We sell electronics kits online to schools, clubs and parents. We need a self-build two-wheel robot car that drives by itself, finds obstacles and turns away from them.

1. Volume: 20,000 kits a year. Aim for a works cost of 10 euros, packed, without cells.
2. The car must turn right round within a circle of 320 mm. It may be 130 mm high, loose leads aside, and weigh 550 g with cells.
3. It carries 300 g of the customer's own add-ons on its deck.
4. It runs on dry indoor floors, at 0.3 m/s or more on the level, and starts over edges of 2 mm.
5. It must find obstacles from 50 mm to 2 m away, in any direction from 90° left to 90° right.
6. It runs at 6 V from AA cells, which customers supply. One switch turns everything off. Show clearly which way round each cell goes.
7. A wheel held fast for ten seconds must neither break nor burn anything. Such faults come back to us as returns.
8. It must take the same modules as our other kits:
   - controller, 68.6 x 53.3 mm, with the usual hole pattern
   - ultrasonic ranger, 45 x 20 mm
   - micro servo, 22.2 x 11.8 x 31 mm, for anything that needs turning.
9. Wheels and gearmotors must swap with the common classroom type: shaft 5.4 mm across and 3.7 over its flats, 37 long; housing 22.5 x 18.8 mm; two M3 holes 17.5 apart, 20.5 behind the shaft.
10. Customers may later add a small tilting camera, with a second servo of the same type.
11. Everything packs into 240 x 170 x 70 mm and survives the post.
12. Customers have a screwdriver, pliers and a soldering iron. Work that needs a press is done before packing.
13. The maker is a plastics and electronics workshop. Its largest moulding is 120 mm across.

# The design

**What the car has to push**

At the limits, 0.55 kg of car and 0.30 kg of add-ons weigh 8.3 N. Adding up the pieces puts the car's own centre of mass about 28 mm behind the axle, an estimate still to be weighed. The free place for add-ons is above the cells, 66 mm behind the axle. There the drive wheels carry up to 3 N each, and the third support up to 3.5 N.

Rolling on the level takes little: with a resistance of 3 %, 8.3 x 0.03 = 0.25 N. The hard case is starting against the 2 mm edge.

**Turning inside 320 mm**

A steered axle on this 112 mm wheelbase, turned 30°, gives a radius of 112 / tan 30° = 194 mm. With half the car's width added, the circle is about 550 mm. Two separately driven wheels and a caster turn about the middle of the axle instead. The farthest point is then the roller, 139.5 mm back when it trails straight, so the circle is 280 mm.

A 12 mm ball caster would be cheaper than a swivelling roller. To climb 2 mm under 3.5 N it needs 3.9 N of push. A 25 mm roller needs 2.3 N. The motors can give 4.6 N at a full 6 V, but only 2.6 N on half-used cells, so the roller wins.

**Speed, ratio and the driver's loss**

A small brushed motor of size 130 turns at 9,600 rpm on 6 V. Four meshes (8 to 25, 9 to 36, 17 to 28, 9 to 21) give 48 to 1, so 200 rpm at the wheel. On a 66 mm tyre that is 0.69 m/s.

The driver has a MOSFET bridge chip for each motor, a DRV8833 with its two halves in parallel. It is rated 3 A against the motor's stalled 1.2 A. A small bridge rated just 1.2 A would leave no margin for a held wheel. The loss is about 0.3 V, where an L298N would lose 2 V and need a heat sink. At 5.7 V the car reaches about 0.66 m/s unloaded. Each wheel stalls at about 0.076 N m, so both together push 2 x 0.076 / 0.033 = 4.6 N. A 120 to 1 gearbox would push harder but run at only 0.26 m/s, below the target.

**A gearbox on two axes**

The last three meshes share one centre distance of 11.25 mm. One steel pin and the output shaft therefore carry all the gears but the motor's pinion, which keeps the housing within the classroom size. Acetal and nylon alternate along the train, so unlike plastics meet at every mesh.

The last mesh works hardest. At the full 0.08 N m the tooth force is 80 / 7.9 = 10 N. On teeth 2.6 wide, of module 0.75 and with a form factor of 0.2, that is 26 MPa at the root, which nylon bears, as even damp it yields at about 45 MPa.

Case, cover and gears are injection moulded, as 40,000 of each a year pay for moulds. The shaft runs directly in the greased ABS case. Dry floors and short use need no seals.

**A deck without a mould**

The deck is 208 x 151 mm, beyond the maker's moulding limit. Aluminium sheet would lie 1.6 mm below the driver's solder tails and invite a short. I use 3 mm clear acrylic, laser cut, which needs no tool.

The price aim also decides the motor mounts. A moulded bracket needs another mould, whereas four tabs cut from the deck's own sheet need none. The inner tab of each pair drops through a slot and hangs by its head; the outer one sits in a notch 1 mm deep at the deck's edge. Two M3 x 30 screws clamp each gearbox between two tabs, and the tabs' holes are slotted upright so that the gearbox can be drawn up against the deck.

Between motors and caster the deck spans 80 mm. With 5 N at its middle, the bending moment is 5 x 80 / 4 = 100 N mm. The weakest section has about 70 mm of width left, so the stress is 100 / (70 x 9 / 6), about 1 MPa, or 3 at a hole's edge, where acrylic bears some 5 for long. Impact, not this load, is what acrylic fears.

**Looking left and right**

Three fixed rangers would leave the directions between their narrow beams blind, and cost two more modules. One ranger on a servo covers the whole half circle.

In the middle of the deck the ranger would have to look over the controller's plugs, which end 103 mm above the floor. With its own plugs it would then stand 138 mm high. On the nose it stays at 113 mm.

The servo hangs upside down. Its horn is screwed to a base on four 16 mm standoffs, and its case turns with two ABS arms clamped round it. Turned 90° left, the ranger stays 6.5 mm from the shield's edge. On the right it passes more than 20 mm above the driver's board. The arms also carry the pivots for the camera's tilt platform, which is packed loose.

**Room for the boards**

The driver sits on the right of the deck and the controller on the left. The controller stands on 25 mm standoffs, because its edge reaches over a tyre. Its fourth hole lies above that tyre, so a self-adhesive post supports this corner further in. A screw there would run into the gearbox. A shield on the controller brings out every digital and analogue pin with its own supply and ground, so sensors plug in without soldering.

**Cells and supply**

Four AA cells lie side by side in a polypropylene tray, with an outline and signs in each bay. Their red lead starts at a 2 A resettable fuse on the tray's plus contact, then passes a 3 A rocker switch on its way to the driver. With the fuse on the driver, the customer's solder joints would lie ahead of it. A slip there shorts even half-used cells at 5.2 / 1.1 = 4.7 A and can burn someone. A 2.5 A fuse may need 5 A to trip; the 2 A one trips at about 4 A, and is to be tested on such a short. A tripped fuse is hot, so it stands 2.5 mm clear of the tray. Its edge is only 1.2 mm above the acrylic deck, whose warming is to be tested with the fuse tripped.

Half-used cells of 5.2 V and 1.1 ohm would sag to about 3.2 V if both motors and the servo started at once (1.8 A x 1.1 ohm = 2.0 V). The controller would reset. Its 5 V therefore comes from a regulator behind a step-up stage, while the servo runs on the cells directly. Regulator and step-up stage aren't in the model yet. The servo needs 3.5 V, so the controller's program must start motors and servo in turn.

Motor leads pass through holes in the deck to screw terminals. The ranger's and servo's leads arch over the car with slack for panning.

**Building it and taking it apart**

The workshop closes the gearboxes, rivets caster and battery contacts, and solders the fuse and the boards. The customer bolts the gearmotors between their tabs, pushes the wheels on, screws on caster, holder and boards, then fits the head, solders the leads to motors and switch, and plugs in the rest. Wheels and discs grip the shaft by small crush ribs, while the flats carry the torque. Motor and caster screws have locking patches, as they shake. A gearmotor comes out after its wheel, two screws and two leads.

**Check against the brief**

- Cost: not costed. Modules, boards, mouldings, packing and bought-out steel and rubber pieces must be priced against the 10 euros before release. The laser-cut deck and tabs, the single ranger and the shared gearbox axes serve it.
- Turning circle: met, 280 of 320 mm.
- Height: met, 113 of 130 mm. The loose leads arch to about 150 mm and can snag, so they need a tie, which is still to be drawn.
- Mass: met by estimate, 457 of 550 g with cells.
- Add-ons, 300 g: met above the cells, on the customer's own spacers in spare holes. They must come off to change cells. More than about 42 mm ahead of the axle (0.457 x 28 / 0.30), they would tip the car on its nose.
- Speed: met by calculation on fresh cells, about 0.62 m/s loaded. Half-used ones, at 5.2 - 0.6 x 1.1 - 0.3 = 4.2 V, leave about 0.45 m/s, above the 0.3 asked.
- 2 mm edge: to be tested, above all on half-used cells, which leave next to nothing to spare. Edge and rolling together take 2.3 + 0.25 = 2.55 N of the 4.6 N available at a full 6 V, but the cells sag when the motors start. The stalled motors draw 1.28 A and the controller 0.27 A, so half-used cells fall by 1.55 x 1.1 = 1.7 V to 3.5 V. Bridge, fuse and leads take 0.3 V of that, and 3.2 V gives 4.6 x 3.2 / 5.7 = 2.6 N. An L298N would leave only 1.7 N. If the car stalls, it needs a larger roller.
- Obstacles: the pan covers 90° each way, but half a spline tooth of error could take up to 8.6° from one side. The building instructions therefore have the horn screwed on in the best of its four quarter turns, 5.25 teeth each; the program must trim the 2.1° left, and whether the servo's travel allows it is to be tested. The ranger is rated from 20 mm to 4 m; soft, slanting or low obstacles are to be tested, as its middle is 89 mm above the floor. At 50 mm its 15° beam passes over anything below about 75 mm (89 - 8 - 50 x tan 7.5°), so it must sit lower unless the buyer accepts that.
- Driving and turning away by itself: not shown; the controller's program has to be proved on the car.
- 6 V, cell marks: met, 4 x 1.5 V and 4 mm signs in each bay. One switch: missed, as a plugged-in USB lead still feeds the controller past it. Will the buyer accept unplugging it as well?
- Held wheel: gear teeth met by calculation. The pinion's grip on the motor and the heating of motor and driver are to be tested. A held motor turns 5.7 x 1.14 = 6.5 W into heat, twice as much as behind an L298N. Two held motors draw up to 2.3 A, so the fuse may trip; it resets once switched off and cool.
- Modules and gearmotor mounting: met, drawn to the brief's sizes, the two holes 17.5 mm apart.
- Swapping wheels: sizes met, moulding and fit to be tested. The shaft's wheel end leaves the mould lengthwise, and with draft it would be only 5.3 mm across where the wheel grips. It is therefore moulded at 5.4 mm without draft, as acetal shrinks free by about 0.1 mm, and our wheel's socket is matched to it.
- Camera: mounts and platform provided, to be tested with a second servo.
- Parcel: the deck fits with 32 and 19 mm to spare. Packing and drops are to be tested.
- Customer's tools and moulding limit: met, if the screwdriver has cross and slotted blades. The largest moulding, the cell tray, is 86 mm from corner to corner, of 120 allowed.

Two more weak spots stay open. The ranger stands 23 mm ahead of the nose without a bumper, which must be added. The slotted discs have no pickups, so nothing corrects a difference between the motors; the program needs a trim for each.

**Shorted cells, loose wheels, a stuck roller**

No kit ships until the fuse has tripped on a short of half-used cells, classroom wheels have held on the shaft, and the roller has climbed the 2 mm edge on half-used cells.

design.py (build123d, millimetres) builds the pieces and their assembly, and ends with product, the parts list, where each made piece names the folder of its shop programs. Its other words: bodies: what moves as one, the first standing still; joins: how the copies of a body hold; joints: a tree, each at 0 in the pose drawn; holds_by: the pair that keeps a setting, or hand, or load; couples: gears, screws, belts and cables; rolls: how it runs on the floor; cables: drawn only; order: each copy with the way it comes from, and how far; show: about six seconds of the product at work; along: threaded on before the wire is fixed; beside: lies by the product; in_place: wound, tied or threaded where it sits; carries: the load of its use; yearly: how many are made in a year; spec: the ratings, loads, sizes and flows of such a product; drives: what moves each axis; tools: tool points with their payload. Part 1 of 3:

FILE: design.py
"""Two-wheel obstacle avoidance car: x along the axle, y toward the nose, z up."""
import math

from build123d import *


UP = (Align.CENTER, Align.CENTER, Align.MIN)
DOWN = (Align.CENTER, Align.CENTER, Align.MAX)
DRAFT = 0.6  # on moulded walls, degrees
SHUT_OFF = 3  # on edges along which the halves of a mould shut on each other, degrees
PRESS, SOCKET_PLAY = 0.1, 0.06  # wheel and disc grip the shaft by ribs in a socket that clears it: they go on and come off by hand, and the flats drive them
GRIP_RIB, GRIP_RIB_ANGLE = 0.5, 30
M3_HOLE, LEAD_IN = 3.2, 0.3

# Wheel: z is its axle, the outer face looks to +z
WHEEL_D, WHEEL_W, TRACK = 66, 26, 138
TREAD_DEEP, TREAD_PITCHES, TREAD_ROW, TREAD_GROOVE, CROWN_DROP = 0.8, 24, 3.9, 1, 1
TYRE_WALL = 2  # under the tread; the tyre is hollow
RIM_D, RIM_W, RIM_WALL, RIM_BAND = 50.6, 24.5, 1.5, 0.7
BEAD_W, BEAD_STRETCH = 2.5, 1.2
SPOKES, SPOKE_ROOT, SPOKE_TIP, WINDOW_R = 5, 10.5, 5, (10.5, 21.5)
LEDGE_R, LEDGE_DEEP = 22.8, 0.6  # a step outside each window, over which the spokes run on
HUB_D, HUB_END, HUB_GRIP = 9.5, -19, 2.9
DISC_D, DISC_T, DISC_HUB_H, DISC_SLOTS, DISC_X = 25, 2.2, 0.8, 20, 21.6

# Gearmotor: z is the output shaft, the motor lies at -x, the halves part at z = 0
BOX_FRONT, BOX_REAR, BOX_W, BOX_T, BOX_WALL, BOX_CORNER = 11.3, -27, 22.5, 18.8, 1.3, 4
BOX_HOLES = [(-20.5, 8.75), (-20.5, -8.75)]  # TT gearmotor pattern: M3, 17.5 apart
BOX_SCREWS, BOX_SCREW_SEAT = [(-24.2, 6.6), (-24.2, -6.6)], 7.6
BOX_PEGS, BOX_PEG_CORNER = [(8.7, 8.7), (8.7, -8.7)], 5
BOX_FILLET, BOSS_FILLET = BOX_WALL / 2, BOX_WALL / 4  # in the corners between walls, and at the roots of bosses
CRADLE_L, CRADLE_T, LUG_X, LUG_END, HOOK_X = 11, 17.4, 14, 16.8, -33
SHAFT_D, SHAFT_FLATS, SHAFT_L = 5.4, 3.7, 37  # TT gearmotor shaft; the wheel's end leaves the mould lengthwise without draft, as acetal shrinks free
MOTOR_D, MOTOR_FLATS, MOTOR_CAN, MOTOR_CAP, MOTOR_BOSS, MOTOR_BOSS_H = 20.1, 15.1, 20, 5, 6.1, 1.5  # size 130
MOTOR_SHAFT, MOTOR_SHAFT_L, MOTOR_TAB, REAR_BOSS = 2, 9.5, 5.2, 8.5
STRAP_T, STRAP_W, STRAP_BEND, STRAP_PAD, STRAP_EYE, STRAP_RING, STRAP_STRETCH = 0.8, 6, 1.8, 9.6, 3.4, 13.5, 0.4
STRAP_BACK = BOX_REAR - MOTOR_CAN - MOTOR_CAP + STRAP_STRETCH
PRESSURE, THINNING, TIP_ROOM, ROOT_FILLET = 20, 0.05, 0.3, 0.3  # each mesh has 0.1 of backlash; tip room and root radius in modules
STAGES = [(8, 25), (9, 36), (17, 28), (9, 21)]  # pinion and wheel of each mesh, 48 to 1 in all
MODULES = [0.5, 0.5, 0.5, 0.75]
SHIFTS = [0.4, 0.4, 0.15, 0.35]  # on the pinions; each wheel takes the opposite
ADDENDA = [(0.95, 1), (0.95, 1.2), (1.05, 1.1), (1, 1.1)]  # long teeth stay in mesh when the load parts the gears by their play
FLARES = [(0, 0), (0, 0), (0, 0), (6, 14)]  # degrees by which the roots spread below the base circle: the last mesh bears 0.08 N m with 26 MPa
PIN_PLAY, SHAFT_PLAY, END_PLAY = 0.15, 0.2, 0.1
PIN_X, PIN_D, PIN_L, PIN_Z = -MODULES[1] * sum(STAGES[1]) / 2, 1.5, 16, -6.5
CROWN_R = (6, 7.1)
CROWN_Z = (-4.1, -2.9, -1.7, 1.6)  # underside, tooth roots, tooth tips, top of its pinion
CROWN_SEAT, CROWN_FLOAT = (9.4, 11.4), 0.05  # the ring on which the crown gear runs, so that it can't tip out of mesh
SECOND_Z = (-1.1, 1.4, 5.2)  # wheel from and to, top of its pinion
THIRD_Z = (3.1, 4.8, 8)  # likewise
SECOND_SEAT, THIRD_SEAT = 7.6, 3.2  # collars on the case and on the crown gear; the flat backs of these gears run on them, with their gates free
OUTPUT_Z = (5.3, 6.5, 7.9)  # the wheel's underside, the floor of its dish, its top
OUTPUT_DISH, BEARING_D = 10.6, 8.4  # the cover's bearing reaches into the dish
PINION_X, PINION_L, PINION_HUB, PINION_HUB_L = -21, 4, 4.8, 3.8
PINION_PRESS, KNURL = 0.02, 0.04  # the knurl lies in the pinion's plain hub, clear of the teeth

# Deck: laser-cut acrylic; the right half is listed
DECK_T, WAIST, NOSE_W, NOSE_Y, NOSE_L, TAIL_Y, TAIL_L = 3, 100, 151, 45, 34.5, -113.5, 15
AXLE_Z = WHEEL_D / 2
DECK_Z = AXLE_Z + BOX_W / 2
DECK_TOP = DECK_Z + DECK_T
BOX_X = 39.6  # middle of each gearbox
TAB_Y, TAB_W, TAB_HEAD, TAB_HEAD_H, TAB_FOOT, TAB_SLOT = BOX_HOLES[0][0], 12, 16, 4.5, 5, 5.6
SPARE_HOLES = [(7, 76), (48, 68), (54, 64.5), (60, 61), (24, 61), (54, 50), (43.5, 36), (40.5, 29), (24, 22), (0, 14.5), (0, 0), (0, -15), (24, -33),
               (46, -42), (46, -47), (46, -57.5), (46, -71), (23, -85), (0, -85), (0, -98.5), (20, -112.5), (45, -114), (0, -120), (7, -124), (27, -122.5)]
LEAD_HOLE_D, LEAD_HOLES = 4.5, [(14.5, -32), (33.5, 16.5), (38, -62)]
NOSE_HOLE_D, NOSE_HOLE_Y = 19, 49.5
SLOT_W, NOSE_SLOT, WING_SLOT, HOLDER_SLOT = 4, (66.5, 67.5), ((38, 66), (64, 50.5)), (19, 14.5)
WINDOW, WINDOW_PITCH, FRONT_WINDOWS, REAR_WINDOWS = (4.3, 8.2), 8, (33.5, 44.5), (40, -85)
CROSS_X, CROSS_LONG, CROSS_WIDE = 22.5, (7, 21), (15, 7.5)
SWITCH_Y, SWITCH_CUT, SWITCH_RIM, SWITCH_DEEP, SWITCH_TILT = -26, (13.5, 8.5), (15, 10.5, 1.5), 10.5, 11  # KCD11 rocker
SWITCH_TABS = (0, -4.5)

# Caster: z = 0 is the top of its plate, the roller trails at -y
CASTER_Y, CASTER_HOLES, CASTER_HOLE_D, CASTER_POST, CASTER_SWING = -112, (30, 23), 3.8, 12, -65
CASTER_Z = DECK_Z - CASTER_POST
CASTER_T, CASTER_EAR, CASTER_WAIST, DISH_R = 0.8, 4.2, 1.5, (12.8, 14.6)
RACE_R, RACE_Z, RACE_GAP, BALL_D, BALLS = 8.5, -3.7, 0.9, 3, 16
FORK_R, FORK_W, FORK_BEND, FORK_SKIRT, FORK_EYE, FORK_KNEE = 13.5, 19, 2.4, -8.2, 3.9, -10.5
TRAIL, ROLLER_D, ROLLER_W, ROLLER_HUB, AXLE_D = 15, 25, 13, 8, 4
ROLLER_Z = ROLLER_D / 2 - CASTER_Z
KINGPIN_D, KINGPIN_TAIL, KINGPIN_HEAD, KINGPIN_SET, AXLE_HEAD, AXLE_BORE = 5, 4, 8.5, 7, 6.6, 2.8
RIVET_PLAY = 0.25

# Cell holder for four AA (IEC R6) cells, which lie along y
HOLDER_Y, HOLDER_W, HOLDER_L, HOLDER_H, HOLDER_FLOOR, HOLDER_END, HOLDER_SIDE, HOLDER_CORNER = -66, 63, 58, 15.5, 1.8, 1.5, 1.05, 6.5
HOLDER_SINK, COUNTERSUNK_D, HOLDER_SCREW_L = 6.6, 6, 8  # the seat of an M3 countersunk head, the head to its sharp edge, the screw's length
CELL_D, CELL_L, CELL_PITCH = 14.3, 50.3, 15.4  # the kit comes without its cells
CELL_Z, BAY_R = HOLDER_FLOOR + CELL_D / 2, 7.37  # a bay takes the thickest cell, of 14.5
RIB_T, RIB_H, SIDE_H, SIDE_DIP = 0.8, 5.5, 10.6, 8
LIP_Y, LIP_Z, LIP_LAND, LIP_WINDOW = (11, 24), 12.5, 0.5, 2.8  # two lips reach 0.7 over each cell
MARK_SIZE, MARK_NUB, MARK_DEEP = (8, 28), (4, 2), 0.25  # the outline of a cell in each bay's floor
BAYS = [(k - 1.5) * CELL_PITCH for k in range(4)]
STUDS = [(0, -1), (2, -1), (1, 1), (3, 1), (0, 1)]  # bay and end wall: the cells' four plus poles, then the black lead's
CONTACT_Y = HOLDER_L / 2 - HOLDER_END
STUD_D, STUD_HEAD, STUD_HEAD_H, STUD_RIM, STUD_BORE, STUD_SEAT = 2.5, 4.4, 0.9, 3.7, 1.6, 0.3
WIRE_D, COIL_FREE = 0.6, 7  # cells of 49.2 to 50.5 squeeze the cone to 4.3 to 3, and are pressed with 5 to 7 N
COIL_RADII = (3.7, 3.4, 3.1, 2.8, 2.5, 2.2, 1.9, 1.6)  # of each half turn
EYE_R, EYE_WRAP = (STUD_D + WIRE_D) / 2 + 0.05, 270
COIL_PITCH = (COIL_FREE - WIRE_D) / (len(COIL_RADII) / 2)
FUSE_D, FUSE_T, FUSE_PITCH, FUSE_LEG, FUSE_AT = 10.4, 3, 5.1, 0.8, (11.5, -5.5)  # its middle lies beside and before the red lead's stud

# Pan head: z is the pan axis
PAN_Y, BASE_OFFSET, BASE_SIZE, BASE_HOLES, BASE_T = 63, -3.5, (34, 37), (29, 31.5), 2.8
BASE_POST = 16  # on its standoffs, the ranger swings high above the driver
RING_D, RING_H, RING_WALL, BASE_ROOM, HORN_Z = 22, 9.8, 1.3, 4.2, 6
HORN_REACH, HORN_ROOT, HORN_TIP, HORN_T, HORN_HUB, HORN_HUB_H, HORN_WEB, HORN_SCREW_R = 9, 5, 3.8, 1.5, 7, 3.9, 1.2, 7
SERVO_L, SERVO_W, SERVO_AXIS, SERVO_EARS, SERVO_EAR_T, SERVO_HOLES = 22.2, 11.8, 5.9, 32, 2.5, 28  # SG90
SERVO_DOWN, SERVO_UP, SERVO_BOSS_H, SPLINE_D, SPLINE_H, SPLINE_TEETH = 16.8, 6.8, 4.2, 4.8, 3.2, 21
SERVO_MID = SERVO_L / 2 - SERVO_AXIS
SERVO_TIP = SERVO_UP + SERVO_BOSS_H + SPLINE_H
FRAME_Y, FRAME_X, FRAME_H, SHELF_Z, EAR_Z = (-13.5, 24), 9.3, 10, 7.3, 7.5
ARM_X, ARM_T, ARM_NECK, ARM_CREST, PIVOT, PIVOT_R = 13, 2.3, 22.5, (14.5, 30.5), (30, 27.5), 5
ARM_WINDOW = [(18.7, 12.7), (18.7, 23.5), (14.7, 23.5), (3.3, 15.2), (3.3, 12.7)]
ARM_SCREWS, ARM_RIBS = [(-9.8, 2.5), (20.2, 2.5)], (-3, 13.5)
ARM_CORE = (24, 3.1)  # a cored hole behind the ranger's seat
ARM_SPLIT = 0.2  # each arm ends short of the middle, so that the screws clamp the servo
HORN_STEP, PEG_D, PEG_COLLAR = 2.7, 4.5, 0.7  # the right arm's tip is set out, to take a servo between the arms
BASE_Z = DECK_TOP + BASE_POST
HEAD_Z = BASE_Z + HORN_Z + HORN_WEB + SERVO_TIP - EAR_Z
RANGER_SIZE, RANGER_T, RANGER_HOLES, RANGER_Z, RANGER_CHIP = (45, 20), 1.4, (40, 16), 11.5, 1.7  # HC-SR04
CAN_D, CAN_H, CAN_PITCH = 16, 12, 26
RANGER_Y, RANGER_PAD = FRAME_Y[1] + RANGER_CHIP + 0.5, 4  # it stands on a ledge, and pads on the arms bear on its bare rim
RANGER_PINS_Y, RANGER_PINS_BACK, RANGER_PLUG_Y = 8.3, 3, 10.8
TIE_W, TIE_T = 2.5, 0.9  # they hold the ranger
USB_A_GRIP, USB_B_GRIP = (16, 8), (11.5, 10.5)
WASHER_T = 0.3  # under the M2 screws of the base's standoffs, as the deck's holes are for M3
PLATFORM_SIZE, PLATFORM_T, PLATFORM_NECK = (32, 34), 1.8, (12, 25)
CLIP_X, CLIP_Y, CLIP_L, CLIP_H, CLIP_T, CLIP_BARB, CLIP_WINDOW, TILT_PIVOT = 1, 15, 16, 11, 1.5, 1, 3, (16.5, 8.5)
LUG_T, EAR_POST, EAR_PILOT, PLATFORM_RIB = 2, (5, 2.4, 9.5), 1.6, (1.2, 16, 1.2)
EAR_POSTS_X = [TILT_PIVOT[0] - SERVO_MID + side * SERVO_HOLES / 2 for side in (-1, 1)]  # an SG90 on them has its output in line with the lug
LUG_Y = LUG_T - PLATFORM_SIZE[1] / 2  # its inner face, which runs on the collar of the left arm's peg
EAR_POSTS_Y = LUG_Y + END_PLAY + PEG_COLLAR + 2 * (ARM_X + ARM_T) + HORN_STEP + HORN_T - HORN_WEB - SERVO_TIP

# Boards: each has its underside on z = 0
PITCH, BOARD_T, PIN, BAR_H, PIN_OUT, PIN_TAIL, SOCKET_H, PLUG_H, CRIMP = 2.54, 1.6, 0.64, 2.5, 6, 3, 8.5, 14, 1.7
TERMINAL_PITCH, TERMINAL_FRONT, TERMINAL_BACK, TERMINAL_H, TERMINAL_ENTRY = 5, 3.8, 3.6, 10, 3.4
DRIVER_AT, DRIVER_SIZE, DRIVER_HOLES, DRIVER_SPACER = (25, 17.5), 43, 37, 3
BRIDGES, BRIDGE_SIZE, BRIDGE_SPAN = [(8, 8), (-8, 8)], (5, 4.4, 1.1), 6.4  # HTSSOP 16, one for each motor
UNO_AT, UNO_POST = (-10, -35), 25  # the controller's corner by its jack: beside the switch, above the tyre and 12 degrees clear of the ranger's sweep
UNO_REST = (13.5, 34.5)  # its fourth hole lies over the tyre, so a post bears it here, between USB socket, button and socket strip
UNO_OUTLINE = [(0, 0), (66, 0), (66, 2.5), (68.6, 5.1), (68.6, 37.9), (66, 40.4), (66, 51.8), (64.5, 53.3), (0, 53.3)]  # Arduino Uno R3
UNO_HOLES = [(14, 2.5), (66.1, 7.6), (66.1, 35.5), (15.3, 50.7)]
UNO_ROWS = (PITCH, 20 * PITCH)
SHIELD_OUTLINE = [(11.5, -3.7), (66, -3.7), (66, 2.5), (69, 5.1), (69, 37.9), (66, 40.4), (66, 53.3), (11.5, 53.3)]
CONNECTORS = {  # columns, rows, pitch, hole
    "Two-way terminal": (2, 1, TERMINAL_PITCH, 1.3), "Three-way terminal": (3, 1, TERMINAL_PITCH, 1.3),
    "Two-pin header": (2, 1, PITCH, 1), "Four-pin header": (4, 1, PITCH, 1), "Six-pin header": (6, 1, PITCH, 1), "Eight-pin header": (8, 1, PITCH, 1),
    "Spare header": (40, 1, PITCH, 1),
    "Digital port header": (4, 3, PITCH, 1), "Analogue port header": (6, 3, PITCH, 1),
    "Six-way socket": (6, 1, PITCH, 1), "Eight-way socket": (8, 1, PITCH, 1), "Ten-way socket": (10, 1, PITCH, 1)}
DRIVER_PARTS = {  # kind, x, y, angle
    "J1": ("Three-way terminal", -7.3, -17.6, 0), "J2": ("Two-way terminal", -17.6, -7, -90), "J3": ("Two-way terminal", 17.6, -7, 90),
    "J4": ("Four-pin header", 8, -19.2, 0), "J5": ("Two-pin header", 8 - 2.5 * PITCH, -19.2 + PITCH / 2, 90),
    "J6": ("Two-pin header", 8 + 2.5 * PITCH, -19.2 + PITCH / 2, 90),
    "J7": ("Two-pin header", -9, -11.8, 0)}
UNO_PARTS = {
    "J1": ("Eight-way socket", 14.5 * PITCH, UNO_ROWS[0], 0), "J2": ("Six-way socket", 22.5 * PITCH, UNO_ROWS[0], 0),
    "J3": ("Ten-way socket", 11.9 * PITCH, UNO_ROWS[1], 0), "J4": ("Eight-way socket", 21.5 * PITCH, UNO_ROWS[1], 0)}
SHIELD_LEGS = {
    "J1": ("Six-pin header", 15.5 * PITCH, UNO_ROWS[0], 0), "J2": ("Six-pin header", 22.5 * PITCH, UNO_ROWS[0], 0),
    "J3": ("Eight-pin header", 12.9 * PITCH, UNO_ROWS[1], 0), "J4": ("Eight-pin header", 21.5 * PITCH, UNO_ROWS[1], 0)}
SHIELD_PARTS = {
    **{f"J{5 + k}": ("Digital port header", 19.6 + 12.4 * k, 33.4, 0) for k in range(4)},
    "J9": ("Analogue port header", 32.8, 19.4, 0), "J10": ("Four-pin header", 50.2, 20.2, 0), "J11": ("Four-pin header", 50.2, 14.5, 0),
    "J12": ("Six-way socket", 60.1, 19, 90), "J13": ("Six-pin header", 65, 19, 90), "J14": ("Six-pin header", 33.6, -1.2, 0), "J15": ("Four-pin header", 57.9, -1.2, 0),
    "J16": ("Two-way terminal", 15.6, 2.2, -90), "J17": ("Two-pin header", 15.6, 9.3, 0)}


def both_sides(points):
    return [(side * x, y) for x, y in points for side in ((1, -1) if x else (1,))]


def grid(pitch, at=(0, 0)):
    return [(at[0] + i * pitch[0] / 2, at[1] + j * pitch[1] / 2) for i in (1, -1) for j in (1, -1)]


CASTER_SCREWS = grid(CASTER_HOLES, (0, CASTER_Y))
BASE_SCREWS = grid(BASE_HOLES, (0, PAN_Y + BASE_OFFSET))
DRIVER_SCREWS = [at for k, at in enumerate(grid((DRIVER_HOLES, DRIVER_HOLES), DRIVER_AT)) if k != 1]  # the fourth corner lies over a gearbox
UNO_SCREWS = [(round(UNO_AT[0] - v, 1), round(UNO_AT[1] + u, 1)) for u, v in UNO_HOLES[:3]]
HOLDER_SCREWS = [(BAYS[0], HOLDER_Y), (BAYS[-1], HOLDER_Y)]


def lean(height, angle=DRAFT):
    return abs(height) * math.tan(math.radians(angle))


def post(d, foot, tip, mode=Mode.ADD):
    """A drafted round post, or the core pin of a hole: d across at its tip."""
    with Locations(Location((0, 0, foot), (0 if tip > foot else 180, 0, 0))):
        Cone(d / 2 + lean(tip - foot), d / 2, abs(tip - foot), align=UP, mode=mode)


def lead_in(d, z):
    """Chamfers the mouth of a bore that runs upward from z."""
    with Locations((0, 0, z)):
        Cone(d / 2 + LEAD_IN, d / 2 - LEAD_IN, 2 * LEAD_IN, align=UP, mode=Mode.SUBTRACT)


def turned(points, mode=Mode.ADD):
    """Revolves a section of (radius, z) corners about z."""
    with BuildSketch(Plane.XZ) as section:
        Polygon(*points, align=None)
    revolve(section.sketch, Axis.Z, mode=mode)


def flatted(d, flats):
    with BuildSketch() as section:
        Circle(d / 2)
        Rectangle(d + 1, flats, mode=Mode.INTERSECT)
    return section.sketch


def layer(sketch, z0, z1, taper=0, mode=Mode.ADD):
    """Extrudes a sketch from z0 to z1."""
    extrude(sketch.moved(Location((0, 0, z0))), abs(z1 - z0), dir=(0, 0, math.copysign(1, z1 - z0)), taper=taper, mode=mode)


# ---------------------------------------------------------------- deck

def deck_outline():
    with BuildSketch() as plan:
        with Locations((0, NOSE_Y)):
            Ellipse(NOSE_W / 2, NOSE_L)
            Rectangle(2 * NOSE_W, 2 * NOSE_L, align=(Align.CENTER, Align.MAX), mode=Mode.SUBTRACT)
            Rectangle(WAIST, NOSE_Y - TAIL_Y, align=(Align.CENTER, Align.MAX))
        with Locations((0, TAIL_Y)):
            Ellipse(WAIST / 2, TAIL_L)
        fillet([v for v in plan.vertices() if abs(v.Y - NOSE_Y) < 0.01], 1)
        with Locations(*both_sides([(BOX_X + BOX_T / 2 + DECK_T / 2, TAB_Y)])):  # notches for the outer tabs
            Rectangle(DECK_T, TAB_W + 0.4, mode=Mode.SUBTRACT)
        with Locations(*both_sides([(BOX_X - BOX_T / 2 - TAB_SLOT / 2, TAB_Y)])):  # slots for the inner tabs and their upper nuts
            RectangleRounded(TAB_SLOT, TAB_W + 0.8, 0.3, mode=Mode.SUBTRACT)
        with Locations(*{*both_sides(SPARE_HOLES), *CASTER_SCREWS, *BASE_SCREWS}):
            Circle(M3_HOLE / 2, mode=Mode.SUBTRACT)
        with Locations(*[at for at in DRIVER_SCREWS + UNO_SCREWS if at not in both_sides(SPARE_HOLES)]):  # for the boards
            Circle(M3_HOLE / 2, mode=Mode.SUBTRACT)
        with Locations(*both_sides(LEAD_HOLES)):
            Circle(LEAD_HOLE_D / 2, mode=Mode.SUBTRACT)
        with Locations((0, NOSE_HOLE_Y)):
            Circle(NOSE_HOLE_D / 2, mode=Mode.SUBTRACT)
        with Locations((0, NOSE_SLOT[1])):
            SlotOverall(NOSE_SLOT[0], SLOT_W, mode=Mode.SUBTRACT)
        for side in (1, -1):
            inner, outer = (Vector(side * x, y) for x, y in WING_SLOT)
            SlotCenterPoint((inner + outer) / 2, outer, SLOT_W, mode=Mode.SUBTRACT)
        with Locations(*both_sides([(HOLDER_SLOT[0], HOLDER_Y)])):
            SlotOverall(HOLDER_SLOT[1], SLOT_W, mode=Mode.SUBTRACT)
        with Locations(*both_sides([FRONT_WINDOWS])), GridLocations(WINDOW_PITCH, 0, 3, 1):
            RectangleRounded(*WINDOW, 0.5, mode=Mode.SUBTRACT)
        with Locations(*both_sides([REAR_WINDOWS])), GridLocations(0, WINDOW_PITCH, 1, 3):
            RectangleRounded(*WINDOW, 0.5, rotation=90, mode=Mode.SUBTRACT)
        with Locations(*both_sides([(CROSS_X, 0)])):  # for the slotted discs and their optional light barriers
            RectangleRounded(*CROSS_LONG, 0.5, mode=Mode.SUBTRACT)
            RectangleRounded(*CROSS_WIDE, 0.5, mode=Mode.SUBTRACT)
        with Locations((0, SWITCH_Y)):
            RectangleRounded(*SWITCH_CUT, 0.3, rotation=90, mode=Mode.SUBTRACT)
    return plan.sketch


def make_deck():
    with BuildPart() as deck:
        extrude(deck_outline(), DECK_T, dir=(0, 0, 1))
    return deck.part


def make_motor_tab():
    """y = 0 is the height of the axle; the head lies on the deck."""
    neck, hole = DECK_TOP - AXLE_Z, BOX_HOLES[0][1]
    with BuildPart() as tab:
        with BuildSketch():
            with Locations((0, neck)):
                RectangleRounded(TAB_HEAD, TAB_HEAD_H, 1, align=(Align.CENTER, Align.MIN))
            with Locations((0, -hole - TAB_FOOT)):
                RectangleRounded(TAB_W, hole + TAB_FOOT + neck + 2, 1.5, align=(Align.CENTER, Align.MIN))
            with Locations((0, -hole)):  # a little long, to draw the gearbox up to a sheet of any thickness
                SlotOverall(4, M3_HOLE, rotation=90, mode=Mode.SUBTRACT)
            with Locations((0, hole)):
                SlotOverall(5.5, M3_HOLE, rotation=90, mode=Mode.SUBTRACT)
        extrude(amount=DECK_T)
    return tab.part


# ---------------------------------------------------------------- gearmotor

def box_plan(inset):
    with BuildSketch() as plan:
        with Locations(((BOX_FRONT + BOX_REAR) / 2, 0)):
            Rectangle(BOX_FRONT - BOX_REAR - 2 * inset, BOX_W - 2 * inset)
        if inset < BOX_WALL:
            fillet(plan.vertices().group_by(Axis.X)[-1], BOX_CORNER - inset)
            fillet(plan.vertices().group_by(Axis.X)[0], 0.5)
        else:
            chamfer(plan.vertices().group_by(Axis.X)[-1], BOX_PEG_CORNER)  # the filled corners carry the pegs
    return plan.sketch


def gear_room():
    """The inside of a gearbox half, round the bosses of its screws, and the two small pockets behind these."""
    floor = BOX_T / 2 - BOX_WALL
    with BuildPart() as room:
        layer(box_plan(BOX_WALL), 0, floor, DRAFT)
        with Locations(*BOX_SCREWS):
            post(4.6, floor + 0.2, 0, Mode.SUBTRACT)
        with Locations(*[(x, math.copysign(abs(y) - 0.5, y)) for x, y in BOX_HOLES]):
            post(5.6, floor + 0.2, 0, Mode.SUBTRACT)
        middle = room.solids().sort_by(SortBy.VOLUME)[-1]
        fillet([edge for edge in middle.edges() if edge.center().Z > 1], BOX_FILLET)
    return room.part


def motor_bay():
    """Section of the cradle's inside."""
    section = flatted(MOTOR_D + 0.2, MOTOR_FLATS + 0.2).face()
    return section.fillet_2d(BOX_FILLET, [v for v in section.vertices() if abs(v.Y) > 1])


def boss_roots(half):
    """The edges at which round bosses stand on a gearbox half's floor."""
    floor = half.faces().filter_by(Plane.XY).filter_by_position(Axis.Z, BOX_T / 2 - BOX_WALL - 0.01, BOX_T / 2 - BOX_WALL + 0.01)
    return [edge for edge in floor.edges() if edge.is_closed]


def gearbox_half():
    """What case and cover share, above their parting."""
    top, room, bay = BOX_T / 2, gear_room(), motor_bay()
    across = Plane.YZ.offset(BOX_REAR - CRADLE_L)
    with BuildPart() as cradle:
        extrude(across * flatted(BOX_W - 0.2, CRADLE_T), CRADLE_L + 0.5)
        extrude(across * bay, CRADLE_L + 0.5, dir=(1, 0, 0), mode=Mode.SUBTRACT)
        with BuildSketch():
            with Locations((BOX_REAR, 0)):
                Rectangle(2 * CRADLE_L, 2 * BOX_W)
        extrude(amount=top, taper=DRAFT, mode=Mode.INTERSECT)
    with BuildPart() as half:
        layer(box_plan(0), 0, top, DRAFT)
        fillet(half.edges().group_by(Axis.Z)[-1], 0.35)
        add(room, mode=Mode.SUBTRACT)
        add(cradle.part)
        bulkhead = half.faces().filter_by_position(Axis.X, BOX_REAR, BOX_REAR + 0.1).sort_by(SortBy.AREA)[-1]
        fillet(bulkhead.edges().filter_by(lambda e: e.center().Z > 1), BOX_FILLET - 0.05)  # inside the rounded edge of the motor's can
        with BuildSketch(Plane.XZ):  # hook for the strap, with its lead-in toward the motor
            with Locations((HOOK_X, CRADLE_T / 2)):
                Polygon((-1.4, 0), (1.7, 0), (1.7, 1.5), (0.4, 1.5), align=None)
        extrude(amount=STRAP_EYE / 2 - 0.2, both=True)
        with BuildSketch():  # front lug
            with Locations((LUG_END, 0)):
                RectangleRounded(6, 5, 0.8, align=(Align.MAX, Align.CENTER))
            with Locations((LUG_X, 0)):
                Circle(1.3, mode=Mode.SUBTRACT)
        extrude(amount=1.4)
        with Locations(*BOX_HOLES):
            post(3.1, 0, top, Mode.SUBTRACT)
        with Locations(Location((BOX_REAR, 0, 0), (0, 90, 0))):  # centres the motor by its boss
            Cylinder(MOTOR_BOSS / 2 + 0.05, 2 * BOX_WALL + 0.4, mode=Mode.SUBTRACT)
    return half.part


def make_gearbox_case():
    floor = BOX_T / 2 - BOX_WALL
    with BuildPart() as case:
        add(gearbox_half())
        with Locations((PIN_X, 0)):
            post(CROWN_SEAT[1], floor + 0.2, CROWN_FLOAT - CROWN_Z[0])
            post(CROWN_SEAT[0], CROWN_FLOAT - CROWN_Z[0], floor, Mode.SUBTRACT)
        post(BEARING_D, floor + 0.2, 0.3 - CROWN_Z[0])  # long bearing of the shaft
        post(SECOND_SEAT, floor, END_PLAY - SECOND_Z[0])  # it narrows beside the crown gear, and the second gear runs on its end
        post(SHAFT_D + SHAFT_PLAY, 0, BOX_T / 2, Mode.SUBTRACT)
        lead_in(SHAFT_D + SHAFT_PLAY, END_PLAY - SECOND_Z[0])
        with Locations((PIN_X, 0)):
            post(4, floor + 0.2, END_PLAY - CROWN_Z[0])
            Cylinder(PIN_D / 2 - 0.012, -PIN_Z, align=UP, mode=Mode.SUBTRACT)  # only keeps the pin upright until the cover shuts it in
            lead_in(PIN_D, END_PLAY - CROWN_Z[0])
        fillet(boss_roots(case), BOSS_FILLET)
        with Locations(*BOX_SCREWS):
            post(1.3, 0, BOX_T / 2, Mode.SUBTRACT)
        with Locations(*BOX_PEGS):
            Cylinder(0.7, 1.5, align=DOWN)
        chamfer(case.edges().group_by(Axis.Z)[0], 0.25)
    return case.part


def make_gearbox_cover():
    top = BOX_T / 2
    with BuildPart() as cover:
        add(gearbox_half())
        post(BEARING_D, top - 0.2, OUTPUT_Z[1] + END_PLAY)  # bearing on the wheel's side; it is greased, like the gears
        fillet(boss_roots(cover), BOSS_FILLET)
        Cylinder((SHAFT_D + SHAFT_PLAY) / 2, BOX_T + 1, mode=Mode.SUBTRACT)
        lead_in(SHAFT_D + SHAFT_PLAY, OUTPUT_Z[1] + END_PLAY)
        with Locations((PIN_X, 0)):
            post(4, top - 0.2, top + 1.8)  # locating peg, which holds the pin's end
            post(1.6, top + 1.8, top + 1.3, Mode.SUBTRACT)
            Cylinder(PIN_D / 2 + 0.02, PIN_Z + PIN_L + 0.3, align=UP, mode=Mode.SUBTRACT)
            lead_in(PIN_D, top - BOX_WALL)
        with Locations(*BOX_SCREWS):
            post(1.85, 0, BOX_SCREW_SEAT, Mode.SUBTRACT)
            post(3.4, top, BOX_SCREW_SEAT, Mode.SUBTRACT)
        with Locations(*BOX_PEGS):
            post(1.45, 0, 5, Mode.SUBTRACT)
    return cover.part


def involute(angle):
    return math.tan(angle) - angle


def half_tooth(module, teeth, shift, r):
    """Half the angle that a tooth takes at radius r."""
    alpha, pitch_r = math.radians(PRESSURE), module * teeth / 2
    thick = module * (math.pi / 2 + 2 * shift * math.tan(alpha)) - THINNING
    return thick / (2 * pitch_r) + involute(alpha) - involute(math.acos(min(1, pitch_r * math.cos(alpha) / r)))


def spur(stage, wheel=False, facing=0):
    """Involute outline with rounded roots; a tooth points to +x, or with facing=180 a gap to -x."""
    module, teeth, shift = MODULES[stage], STAGES[stage][wheel], SHIFTS[stage] * (-1 if wheel else 1)
    pitch_r = module * teeth / 2
    root, tip = pitch_r + module * (shift - ADDENDA[stage][not wheel] - TIP_ROOM), pitch_r + module * (shift + ADDENDA[stage][wheel])
    base = pitch_r * math.cos(math.radians(PRESSURE))
    start = base if base > root + module * ROOT_FILLET else root
    first = math.radians(facing) * (1 + 1 / teeth)

    def at(k, side, r):
        spread = max(0, start - r) * math.tan(math.radians(FLARES[stage][wheel])) / r
        a = first + 2 * math.pi * k / teeth + side * (half_tooth(module, teeth, shift, r) + spread)
        return r * math.cos(a), r * math.sin(a)

    radii = (start, (start + tip) / 2, tip)
    edges = []
    for k in range(teeth):
        edges += [Edge.make_three_point_arc(*(at(k, side, r) for r in radii)) for side in (-1, 1)]
        edges += [Edge.make_line(at(k, -1, tip), at(k, 1, tip)), Edge.make_line(at(k, 1, root), at(k + 1, -1, root))]
        edges += [Edge.make_line(at(k, side, root), at(k, side, start)) for side in (-1, 1) if start > root]
    outline = Face(Wire(edges))
    return outline.fillet_2d(module * ROOT_FILLET, [v for v in outline.vertices() if math.hypot(v.X, v.Y) < root + 0.001])


def make_motor_pinion():
    with BuildPart() as pinion:
        layer(spur(0), 0, PINION_L)
        post(PINION_HUB, 0, -PINION_HUB_L)
        Cylinder((MOTOR_SHAFT - PINION_PRESS) / 2, 2 * (PINION_L + PINION_HUB_L), mode=Mode.SUBTRACT)
        lead_in(MOTOR_SHAFT - PINION_PRESS, -PINION_HUB_L)
    return pinion.part


def crown_tooth(r):
    """Section of a face gear's tooth at radius r: the rack that rolls with the pinion there."""
    small, large = STAGES[0]
    rolling = r * small / large
    slope = math.tan(math.acos(MODULES[0] * small / 2 * math.cos(math.radians(PRESSURE)) / rolling))
    half = math.pi * r / large - rolling * half_tooth(MODULES[0], small, SHIFTS[0], rolling) - THINNING
    foot, tip = CROWN_Z[1] - 0.1, CROWN_Z[2]
    low, high = (half - (z + rolling) * slope for z in (foot, tip))
    return Face(Wire.make_polygon([(r, -low, foot), (r, low, foot), (r, high, tip), (r, -high, tip)]))


def make_crown_gear():
    teeth = STAGES[0][1]
    with BuildPart() as tooth:
        loft([crown_tooth(r) for r in CROWN_R], ruled=True)
    with BuildPart() as crown:
        with Locations((0, 0, CROWN_Z[0])):
            Cylinder(CROWN_R[1] + 0.1, CROWN_Z[1] - CROWN_Z[0], align=UP)
        with PolarLocations(0, teeth, 180 + 180 / teeth):  # a gap faces the motor
            add(tooth.part)
        post(6.2, CROWN_Z[1], CROWN_Z[2])
        layer(spur(1), CROWN_Z[2], CROWN_Z[3])
        post(THIRD_SEAT, CROWN_Z[3], THIRD_Z[0] - END_PLAY)
        Cylinder((PIN_D + PIN_PLAY) / 2, BOX_T, mode=Mode.SUBTRACT)
        lead_in(PIN_D + PIN_PLAY, CROWN_Z[0])
    return crown.part


def compound_gear(stage, levels, bore, facing):
    with BuildPart() as gear:
        layer(spur(stage, True, facing), levels[0], levels[1])
        layer(spur(stage + 1, False, facing), levels[1], levels[2])
        post(bore, levels[2], levels[0], Mode.SUBTRACT)
    return gear.part


def make_second_gear():
    return compound_gear(1, SECOND_Z, SHAFT_D + SHAFT_PLAY, 180)  # idles on the output shaft


def make_third_gear():
    return compound_gear(2, THIRD_Z, PIN_D + PIN_PLAY, 0)  # turns on the pin, over the crown gear


def make_output_shaft():
    shoulder = BOX_T / 2 + 0.1
    with BuildPart() as shaft:
        layer(flatted(SHAFT_D, SHAFT_FLATS), -SHAFT_L / 2, -shoulder)
        Cylinder(SHAFT_D / 2, 2 * shoulder)
        layer(flatted(SHAFT_D, SHAFT_FLATS), shoulder, SHAFT_L / 2)
        chamfer(shaft.edges().group_by(Axis.Z)[0] + shaft.edges().group_by(Axis.Z)[-1], 0.5)
        layer(spur(3, True, 180), OUTPUT_Z[0], OUTPUT_Z[2])
        turned([(SHAFT_D / 2, OUTPUT_Z[1]), (OUTPUT_DISH / 2 - 0.2, OUTPUT_Z[1]), (OUTPUT_DISH / 2, OUTPUT_Z[2]), (SHAFT_D / 2, OUTPUT_Z[2])], Mode.SUBTRACT)
        for end in (1, -1):
            post(1.6, end * SHAFT_L / 2, end * 1, Mode.SUBTRACT)  # cored
    return shaft.part


def make_motor_can():
    """The front face lies on z = 0, the shaft points to +z."""
    with BuildPart() as can:
        layer(flatted(MOTOR_D, MOTOR_FLATS), -MOTOR_CAN, 0)
        fillet(can.edges().group_by(Axis.Z)[-1], 0.9)
        Cylinder(MOTOR_BOSS / 2, MOTOR_BOSS_H, align=UP)
        with Locations(*[(side * (MOTOR_D / 2 - 0.45), 0, -MOTOR_CAN) for side in (1, -1)]):
            Box(0.6, 3, 2, align=DOWN)  # tabs that hold the end cap
        Cylinder(MOTOR_SHAFT / 2 + 0.02, 3 * MOTOR_CAN, mode=Mode.SUBTRACT)
        with Locations((0, 0, -2)):
            Cylinder(6.7, MOTOR_CAN, align=DOWN, mode=Mode.SUBTRACT)  # between the magnets
    return can.part


TAG_SEATS = [Location((side * MOTOR_TAB, -MOTOR_FLATS / 2, -MOTOR_CAN - MOTOR_CAP / 2), (0, 0, -90)) for side in (1, -1)]


def make_motor_cap():
    with BuildPart() as cap:
        layer(flatted(MOTOR_D, MOTOR_FLATS), -MOTOR_CAN - MOTOR_CAP, -MOTOR_CAN)
        fillet(cap.edges().group_by(Axis.Z)[0], 1.2)
        with Locations(*[(side * (MOTOR_D / 2 - 0.25), 0, -MOTOR_CAN) for side in (1, -1)]):
            Box(1, 3.4, 2.2, align=DOWN, mode=Mode.SUBTRACT)
        with Locations((0, 0, -MOTOR_CAN)):
            Cylinder(5, MOTOR_CAP - 1.2, align=DOWN, mode=Mode.SUBTRACT)  # brush room
        with Locations((0, 0, -MOTOR_CAN - MOTOR_CAP)):
            Cylinder(REAR_BOSS / 2, MOTOR_BOSS_H, align=DOWN)
        fillet(cap.edges().group_by(Axis.Z)[0], 0.4)
        Cylinder(MOTOR_SHAFT / 2 + 0.02, MOTOR_CAN + MOTOR_CAP + MOTOR_BOSS_H, align=DOWN, mode=Mode.SUBTRACT)
        with Locations(*TAG_SEATS):
            add(make_motor_tag(), mode=Mode.SUBTRACT)
    return cap.part


def make_motor_tag():
    with BuildPart() as tag:
        with BuildSketch():
            RectangleRounded(6, 2, 0.4)  # half of it lies in the end cap
            with Locations((2, 0)):
                Circle(0.5, mode=Mode.SUBTRACT)
        extrude(amount=0.15, both=True)
    return tag.part


def make_motor_rotor():
    with BuildPart() as rotor:
        with BuildSketch(Plane.XY.offset(-6)):  # three-pole stack
            Circle(6.3)
            Circle(5.3, mode=Mode.SUBTRACT)
            with PolarLocations(6, 3, 60):
                Rectangle(3, 1.6, mode=Mode.SUBTRACT)
            with PolarLocations(2.9, 3):
                Rectangle(5.6, 2)
        extrude(amount=-9)
        with Locations((0, 0, -10.5)), PolarLocations(3.3, 3):
            Box(2.8, 4.6, 13)  # windings
        with Locations((0, 0, -MOTOR_CAN + 1)):
            Cylinder(2, 4, align=DOWN)  # commutator
        with Locations((0, 0, -2.1)):
            Cylinder(1.7, 2, align=DOWN)
        with Locations((0, 0, MOTOR_SHAFT_L)):
            Cylinder(MOTOR_SHAFT / 2, MOTOR_SHAFT_L + MOTOR_CAN + MOTOR_CAP + MOTOR_BOSS_H + 0.8, align=DOWN)
        chamfer(rotor.edges().group_by(Axis.Z)[-1], 0.2)
        with BuildSketch(Plane.XY.offset(PINION_X - BOX_REAR - 1)):  # fine straight knurl
            with PolarLocations(MOTOR_SHAFT / 2 - KNURL, 8):
                Rectangle(2 * KNURL * math.sqrt(2), 2 * KNURL * math.sqrt(2), 45)
        extrude(amount=2 - PINION_HUB_L - 0.4)
    return rotor.part


def make_motor_strap():
    """In the gearbox's own coordinates, and unstretched: hooked on, it pulls the motor home."""
    front = HOOK_X + STRAP_PAD / 2
    with BuildPart() as strap:
        for grow, mode in ((STRAP_T, Mode.ADD), (0, Mode.SUBTRACT)):
            with BuildSketch(Plane.XZ) as bow:
                with Locations((front, 0)):
                    Rectangle(front - STRAP_BACK + grow, CRADLE_T + 2 * grow, align=(Align.MAX, Align.CENTER))
                fillet(bow.vertices().group_by(Axis.X)[0], STRAP_BEND + grow)
            extrude(amount=STRAP_PAD, both=True, mode=mode)
        with BuildSketch():
            with Locations((HOOK_X, 0)):
                RectangleRounded(STRAP_PAD, STRAP_PAD, 1.2)
                Rectangle(2 * (MOTOR_CAN + MOTOR_CAP), STRAP_W, align=(Align.MAX, Align.CENTER))
                Rectangle(STRAP_EYE, STRAP_EYE, mode=Mode.SUBTRACT)
        extrude(amount=CRADLE_T, both=True, mode=Mode.INTERSECT)
        with Locations(Plane.YZ.offset(STRAP_BACK)):  # a ring round the motor's rear boss
            Cylinder(STRAP_RING / 2, STRAP_T, align=DOWN)
            Cylinder(REAR_BOSS / 2 + 0.1, STRAP_T, align=DOWN, mode=Mode.SUBTRACT)
    return strap.part


def shaft_socket(d):
    return flatted(d + SOCKET_PLAY, SHAFT_FLATS + SOCKET_PLAY)  # TT gearmotor shaft


def grip_ribs(d):
    """Two crush ribs on each round side of that socket; they centre it on the shaft."""
    with BuildSketch() as ribs:
        for side in (1, -1):
            Rectangle(d + 2 * GRIP_RIB, GRIP_RIB, side * GRIP_RIB_ANGLE)
        Circle((d - PRESS) / 2, mode=Mode.SUBTRACT)
    return ribs.sketch


def make_slotted_disc():
    top = DISC_T + DISC_HUB_H
    with BuildPart() as disc:
        with BuildSketch():
            Circle(DISC_D / 2)
            with PolarLocations(9.2, DISC_SLOTS):
                Rectangle(3.8, 1.1, mode=Mode.SUBTRACT)
        extrude(amount=DISC_T)
        post(8.5, DISC_T, top)
        layer(shaft_socket(SHAFT_D), 0, top, mode=Mode.SUBTRACT)
        chamfer(disc.faces().sort_by(Axis.Z)[-1].inner_wires().edges(), LEAD_IN)
        layer(grip_ribs(SHAFT_D), 0, top - LEAD_IN)
    return disc.part


# ---------------------------------------------------------------- wheel

def rim_face(depth=0):
    """The outer face of the wheel's web from the axis to the barrel, or a line that far below it."""
    w = RIM_W / 2
    return [(r, z - depth) for r, z in [(0, w - 3.6), (6.6, w - 3.6), (8.4, w - 1.2), (10.5, w - 1.2), (WINDOW_R[1], w - 2.6), (RIM_D / 2 - RIM_WALL, w - 1.8)]]


def between_spokes(inner, outer, corner):
    with BuildSketch() as gaps:
        Circle(outer)
        Circle(inner, mode=Mode.SUBTRACT)
        with PolarLocations(0, SPOKES):
            Polygon((8, -SPOKE_ROOT / 2), (LEDGE_R, -SPOKE_TIP / 2), (LEDGE_R, SPOKE_TIP / 2), (8, SPOKE_ROOT / 2), align=None, mode=Mode.SUBTRACT)
        fillet(gaps.vertices(), corner)
    return gaps.sketch

def make_rim():
    r, w, web = RIM_D / 2, RIM_W / 2, 2
    band, bore = WHEEL_W / 2 - BEAD_W - 0.6, RIM_D / 2 - RIM_WALL
    windows, ledges = between_spokes(*WINDOW_R, 1.1), between_spokes(WINDOW_R[1] - 1.5, LEDGE_R, 0.5)
    with BuildPart() as rib:
        with BuildSketch():
            with Locations((HUB_D / 2 - 1, 0)):
                Rectangle(bore - HUB_D / 2 + 1.5, 1, align=(Align.MIN, Align.CENTER))
        extrude(amount=w, taper=-DRAFT)
        turned([*rim_face(web / 2), (r, w - 2.8), (r, 1.6), (WINDOW_R[0], 4.6), (0, 4.6)], Mode.INTERSECT)
    with BuildPart() as rim:
        outside = [(r - 0.4, w), (r, w - 0.4), (r + 0.05, band), (r + RIM_BAND - lean(band), band - 0.5)]  # the band parts the tyre's beads
        turned([*rim_face(), (bore + 0.1, w), *outside, (r + RIM_BAND, 0), *[(x, -z) for x, z in outside[::-1]], (bore + lean(RIM_W), -w), *rim_face(web)[::-1]])
        layer(windows, 0, w, mode=Mode.SUBTRACT)
        layer(ledges, rim_face(LEDGE_DEEP)[-2][1], w, mode=Mode.SUBTRACT)
        post(8, w - 4, w - 1.8)  # hub cap
        fillet(rim.edges().filter_by(GeomType.CIRCLE).filter_by(lambda e: abs(e.radius - 4) < 0.001), 0.6)
        with PolarLocations(5.4, SPOKES, 180 / SPOKES):
            post(1.3, w - 4, w - 2.9)  # mock wheel nuts
        post(HUB_D, w - 4, HUB_END)
        with PolarLocations(0, SPOKES):
            add(rib.part)
        seat, socket = BOX_X + SHAFT_L / 2 - TRACK / 2, shaft_socket(SHAFT_D)
        layer(socket, seat - HUB_GRIP, seat, mode=Mode.SUBTRACT)
        layer(socket, seat - HUB_GRIP, HUB_END, -DRAFT, Mode.SUBTRACT)  # guides the shaft to the ribs
        layer(grip_ribs(SHAFT_D), seat - HUB_GRIP, seat)
        chamfer(rim.faces().sort_by(Axis.Z)[0].edges(), 0.4)
        post(3, seat, w - 4.5, Mode.SUBTRACT)  # cored
    return rim.part


def tyre_section(inset, side_inset):
    """The crowned outside of the tyre, or a line that far within it."""
    r, w = WHEEL_D / 2 - inset, WHEEL_W / 2 - side_inset
    with BuildSketch(Plane.XZ) as section:
        with BuildLine():
            crown = [(r - CROWN_DROP * (z / w) ** 2, z) for z in (w, *[k * TREAD_ROW for k in (2, 1, 0, -1, -2)], -w)]  # one slope for each row of blocks
            Polyline(*crown, (RIM_D / 2 - 1, -w), (RIM_D / 2 - 1, w), close=True)
        make_face()
        fillet([v for v in section.vertices() if abs(v.X - r + CROWN_DROP) < 0.001], max(2.6 - inset, 1))
    return section.sketch


def make_tyre():
    r, w = WHEEL_D / 2, WHEEL_W / 2
    wave = [(-w - 1, -1.3), (-2 * TREAD_ROW, -0.8), (-TREAD_ROW, 0.9), (0, -0.1), (TREAD_ROW, 0.9), (2 * TREAD_ROW, -0.8), (w + 1, -1.3)]
    with BuildPart() as carcass:
        revolve(tyre_section(TREAD_DEEP, 0.4), Axis.Z)
    with BuildPart() as groove:  # one wavy groove across the tread
        with BuildSketch(Plane.YZ.offset(r - 4)):
            Polygon(*[(y + 0.65, z) for z, y in wave], *[(y - 0.65, z) for z, y in wave[::-1]], align=None)
        extrude(amount=5)
        add(carcass.part, mode=Mode.SUBTRACT)
    with BuildPart() as tyre:
        revolve(tyre_section(0, 0), Axis.Z)
        with BuildSketch(Plane.XZ) as rings:
            with Locations((r, 0)), GridLocations(0, TREAD_ROW, 1, 5):
                Rectangle(4, TREAD_GROOVE)
        revolve(rings.sketch - tyre_section(TREAD_DEEP - 0.1, 0.4), Axis.Z, mode=Mode.SUBTRACT)
        revolve(tyre_section(TREAD_DEEP + TYRE_WALL, BEAD_W + 0.4), Axis.Z, mode=Mode.SUBTRACT)
        bead = (RIM_D - BEAD_STRETCH) / 2
        turned([(0, w), (bead + 2.5, w), (bead, RIM_W / 2 - 0.2), (bead, 0.2 - RIM_W / 2), (bead + 2.5, -w), (0, -w)], Mode.SUBTRACT)
        with PolarLocations(0, TREAD_PITCHES, 180 / TREAD_PITCHES):
            add(groove.part, mode=Mode.SUBTRACT)
    return tyre.part


# ---------------------------------------------------------------- caster

def race_line(side, inset, reach):
    """A face of the plate (side 1) or fork (-1) from the axis outward: 0 is the balls' face, CASTER_T the other."""
    groove, ease, land = BALL_D / 2 + 0.02, 2.4, RACE_GAP / 2
    turn = math.acos((land + ease) / (groove + ease))
    foot = (groove + ease) * math.sin(turn)

    def at(r, h):
        return r, RACE_Z + side * h

    def on_ease(way, part):
        return at(RACE_R + way * (foot - (ease - inset) * math.sin(part * turn)), land + ease - (ease - inset) * math.cos(part * turn))

    with BuildLine() as line:
        Line(at(0, land + inset), on_ease(-1, 0))
        ThreePointArc(on_ease(-1, 0), on_ease(-1, 0.5), on_ease(-1, 1))
        ThreePointArc(on_ease(-1, 1), at(RACE_R, groove + inset), on_ease(1, 1))
        ThreePointArc(on_ease(1, 1), on_ease(1, 0.5), on_ease(1, 0))
        if side > 0:  # the plate rises to its flange
            shift = (CASTER_T - inset) * math.tan(math.atan2(-CASTER_T - RACE_Z - land, DISH_R[1] - DISH_R[0]) / 2)
            FilletPolyline(on_ease(1, 0), at(DISH_R[0] + shift, land + inset), (DISH_R[1] + shift, inset - CASTER_T), (reach, inset - CASTER_T),
                radius=[2.4 - inset, 1.6 + inset])
        else:
            Line(on_ease(1, 0), at(reach, land + inset))
    return line.wire()


def race_body(side, inset, level, reach=30):
    """All that lies between that face and a level."""
    face = race_line(side, inset, reach)
    inner, outer = face.vertices().sort_by(Axis.X)[0], face.vertices().sort_by(Axis.X)[-1]
    with BuildPart() as body:
        with BuildSketch(Plane.XZ):
            with BuildLine():
                add(face)
                Polyline(outer, (reach, level), (0, level), inner)
            make_face()
        revolve(axis=Axis.Z)
    return body.part


def caster_plate_outline():
    x, y = CASTER_HOLES[0] / 2, CASTER_HOLES[1] / 2
    with BuildSketch() as plan:
        RectangleRounded(2 * (x + CASTER_EAR), 2 * (y + CASTER_EAR), CASTER_EAR)
        hollow = ((y - 1) ** 2 + CASTER_WAIST ** 2) / (2 * CASTER_WAIST)
        with Locations(*both_sides([(x + CASTER_EAR - CASTER_WAIST + hollow, 0)])):
            Circle(hollow, mode=Mode.SUBTRACT)
    return plan.sketch


def make_caster_plate():
    with BuildPart() as plate:
        layer(caster_plate_outline(), -5, 1)
        add(race_body(1, CASTER_T, 5), mode=Mode.SUBTRACT)
        add(race_body(1, 0, -10), mode=Mode.SUBTRACT)
        Cylinder((KINGPIN_TAIL + 0.1) / 2, 10, mode=Mode.SUBTRACT)
        with Locations(*grid(CASTER_HOLES)):
            Cylinder(CASTER_HOLE_D / 2, 10, mode=Mode.SUBTRACT)
    return plate.part


def fork_plan(inset, back):
    """Round about the swivel, drawn in to two parallel legs."""
    r, x = FORK_R - inset, FORK_W / 2 - inset
    a = math.atan2(FORK_KNEE, FORK_W / 2) + math.acos(FORK_R / math.hypot(FORK_KNEE, FORK_W / 2))
    touch, knee = (r * math.cos(a), r * math.sin(a)), (r - x * math.cos(a)) / math.sin(a)
    with BuildSketch() as plan:
        with BuildLine():
            ThreePointArc(touch, (0, r), (-touch[0], touch[1]))
            for side in (1, -1):
                FilletPolyline((side * touch[0], touch[1]), (side * x, knee), (side * x, back), radius=3 + inset)
            Line((x, back), (-x, back))
        make_face()
    return plan.sketch


def fork_form(inset, back=-30, depth=-30):
    """The die's hollow (inset 0) or the punch (CASTER_T) that forms the fork."""
    top = RACE_Z - RACE_GAP / 2 - inset
    with BuildPart() as form:
        layer(fork_plan(inset, back), depth, top)
        fillet(form.edges().group_by(Axis.Z)[-1].filter_by(lambda e: e.center().Y > back + 1), FORK_BEND - inset)
        add(race_body(-1, inset, 0, RACE_R + 4), mode=Mode.SUBTRACT)
    return form.part


def make_caster_fork():
    eye = Vector(-TRAIL, ROLLER_Z)
    nose, heel = (eye + Vector(FORK_EYE, 0).rotate(Axis.Z, a) for a in (-30, 175))
    with BuildPart() as fork:
        add(fork_form(0))
        add(fork_form(CASTER_T, -31, -31), mode=Mode.SUBTRACT)
        with BuildSketch(Plane.YZ):
            with BuildLine():
                FilletPolyline(nose, (-3.5, FORK_SKIRT), (FORK_R + 1, FORK_SKIRT), radius=9)
                Polyline((FORK_R + 1, FORK_SKIRT), (FORK_R + 1, 0), (-TRAIL - 1.5, 0), (-TRAIL - 1.5, FORK_SKIRT + 1.5), heel)
                ThreePointArc(heel, eye - Vector(0, FORK_EYE), nose)
            make_face()
            with Locations(eye):
                Circle((AXLE_D + 0.1) / 2, mode=Mode.SUBTRACT)
        extrude(amount=FORK_R + 1, both=True, mode=Mode.INTERSECT)
        Cylinder((KINGPIN_D + RIVET_PLAY) / 2, 12, mode=Mode.SUBTRACT)
    return fork.part


def kingpin_section():
    """Head and shoulder, on which the fork turns, up to the plate's underside."""
    head, plate = RACE_Z - RACE_GAP / 2 - CASTER_T - RIVET_PLAY, RACE_Z + RACE_GAP / 2
    r = KINGPIN_HEAD / 2
    return [(0, head - 1.6), (r - 1.2, head - 1.6), (r, head - 0.8), (r, head), (KINGPIN_D / 2, head), (KINGPIN_D / 2, plate), (KINGPIN_TAIL / 2, plate)]


def make_kingpin():
    seat = RACE_Z + RACE_GAP / 2 + CASTER_T
    with BuildPart() as pin:
        turned([*kingpin_section(), (KINGPIN_TAIL / 2, seat), (KINGPIN_SET / 2, seat), (KINGPIN_SET / 2, seat + 0.5), (KINGPIN_SET / 2 - 0.5, seat + 0.9),
            (0, seat + 0.9)])
    return pin.part


def axle_section():
    seat, r = -FORK_W / 2, AXLE_HEAD / 2
    return [(0, seat - 1.4), (r - 1.3, seat - 1.4), (r, seat - 0.5), (r, seat), (AXLE_D / 2, seat)]


def axle_hollow():
    return [(AXLE_BORE / 2, FORK_W / 2 - 1.5), (0, FORK_W / 2 - 2)]


def make_roller_axle():
    end = FORK_W / 2
    with BuildPart() as axle:  # semi-tubular, its end rolled over the leg
        turned([*axle_section(), (AXLE_D / 2, end), (2.9, end), (2.9, end + 0.4), (2.4, end + 0.7), (1.8, end + 0.7), (AXLE_BORE / 2, end + 0.3), *axle_hollow()])
    return axle.part


def make_roller():
    r, w, hub = ROLLER_D / 2, ROLLER_W / 2, FORK_W / 2 - CASTER_T - 0.25
    with BuildPart() as roller:
        with BuildSketch(Plane.XZ) as section:
            with BuildLine():
                ThreePointArc((r - 1.1, w), (r, 0), (r - 1.1, -w))
                half = [(r - 1.1, w), (r - 2.9, w), (r - 3.1, 1.2), (ROLLER_HUB / 2 + 0.2, 1.2), (ROLLER_HUB / 2, hub), (AXLE_D / 2 + 0.1 + lean(hub), hub)]
                Polyline(*half, (AXLE_D / 2 + 0.1, 0), *[(x, -z) for x, z in half[::-1]])
            make_face()
            fillet(section.vertices().group_by(Axis.X)[-1], 1)
            fillet([v for v in section.vertices() if 1 < abs(v.Y) < 1.5], 0.8)
        revolve(axis=Axis.Z)
    return roller.part


def make_ball():
    with BuildPart() as ball:
        Sphere(BALL_D / 2)
    return ball.part


# ---------------------------------------------------------------- cell holder

def holder_piercings(end):
    """Seats and holes of the front (1) or rear (-1) wall."""
    with BuildPart() as pins:
        with Locations(Plane((0, end * HOLDER_L / 2, CELL_Z), (1, 0, 0), (0, -end, 0))):
            for bay, x in enumerate(BAYS):
                with Locations((x, 0, 0)):
                    Cone(3.3, 3.1, STUD_SEAT, align=UP)
                    Cylinder((STUD_D + 0.1 if (bay, end) in STUDS else 1.5) / 2, HOLDER_END + 0.1, align=UP)
            if end > 0:
                with Locations((CELL_PITCH + 2, 0, 0)), GridLocations(0, 3.3, 1, 3):
                    Cylinder(0.95, HOLDER_END + 0.1, align=UP)  # for lacing the leads as their relief; they are drawn straight from the fuse's leg and the black lead's stud
                with Locations((0, 0.8, 0)):
                    Box(2.4, 4.6, HOLDER_END + 0.1, align=UP)  # window behind the front link
    return pins.part


def along_lips(corners):
    """A section of (x, z) corners over the length of the lips, on both sides and toward both ends."""
    with BuildPart() as stretch:
        with BuildSketch(Plane.XZ):
            Polygon(*corners, align=None)
            mirror(about=Plane.YZ)
        extrude(amount=HOLDER_L / 2, both=True)
        with BuildSketch():
            with GridLocations(0, sum(LIP_Y), 1, 2):
                Rectangle(2 * HOLDER_W, LIP_Y[1] - LIP_Y[0])
        extrude(amount=HOLDER_H, taper=3, mode=Mode.INTERSECT)
    return stretch.part


def under_lip(x):
    """The outer wall of the bay at x, from the holder's underside up and round the cell to the lip's edge."""
    heights = [(LIP_Z - CELL_Z) * k / 3 for k in range(4)]
    return [(x + BAY_R + lean(CELL_Z), 0), *[(x + math.sqrt(BAY_R ** 2 - h ** 2), CELL_Z + h) for h in heights]]


def lip_windows():
    """The mould reaches under each lip through a window in the floor."""
    return [along_lips([*wall, (wall[-1][0] - 1, LIP_Z), (wall[0][0] - LIP_WINDOW, 0)]) for wall in map(under_lip, BAYS[2:])]


def cell_mark():
    """Outline of a cell, its plus end toward +y; the two signs stay standing."""
    with BuildSketch() as mark:
        Rectangle(*MARK_SIZE)
        with Locations((0, MARK_SIZE[1] / 2)):
            Rectangle(*MARK_NUB, align=(Align.CENTER, Align.MIN))
        with GridLocations(0, MARK_SIZE[1] - 8, 1, 2):
            Rectangle(4, 0.8, mode=Mode.SUBTRACT)
        with Locations((0, MARK_SIZE[1] / 2 - 4)):
            Rectangle(0.8, 4, mode=Mode.SUBTRACT)
    return mark.sketch
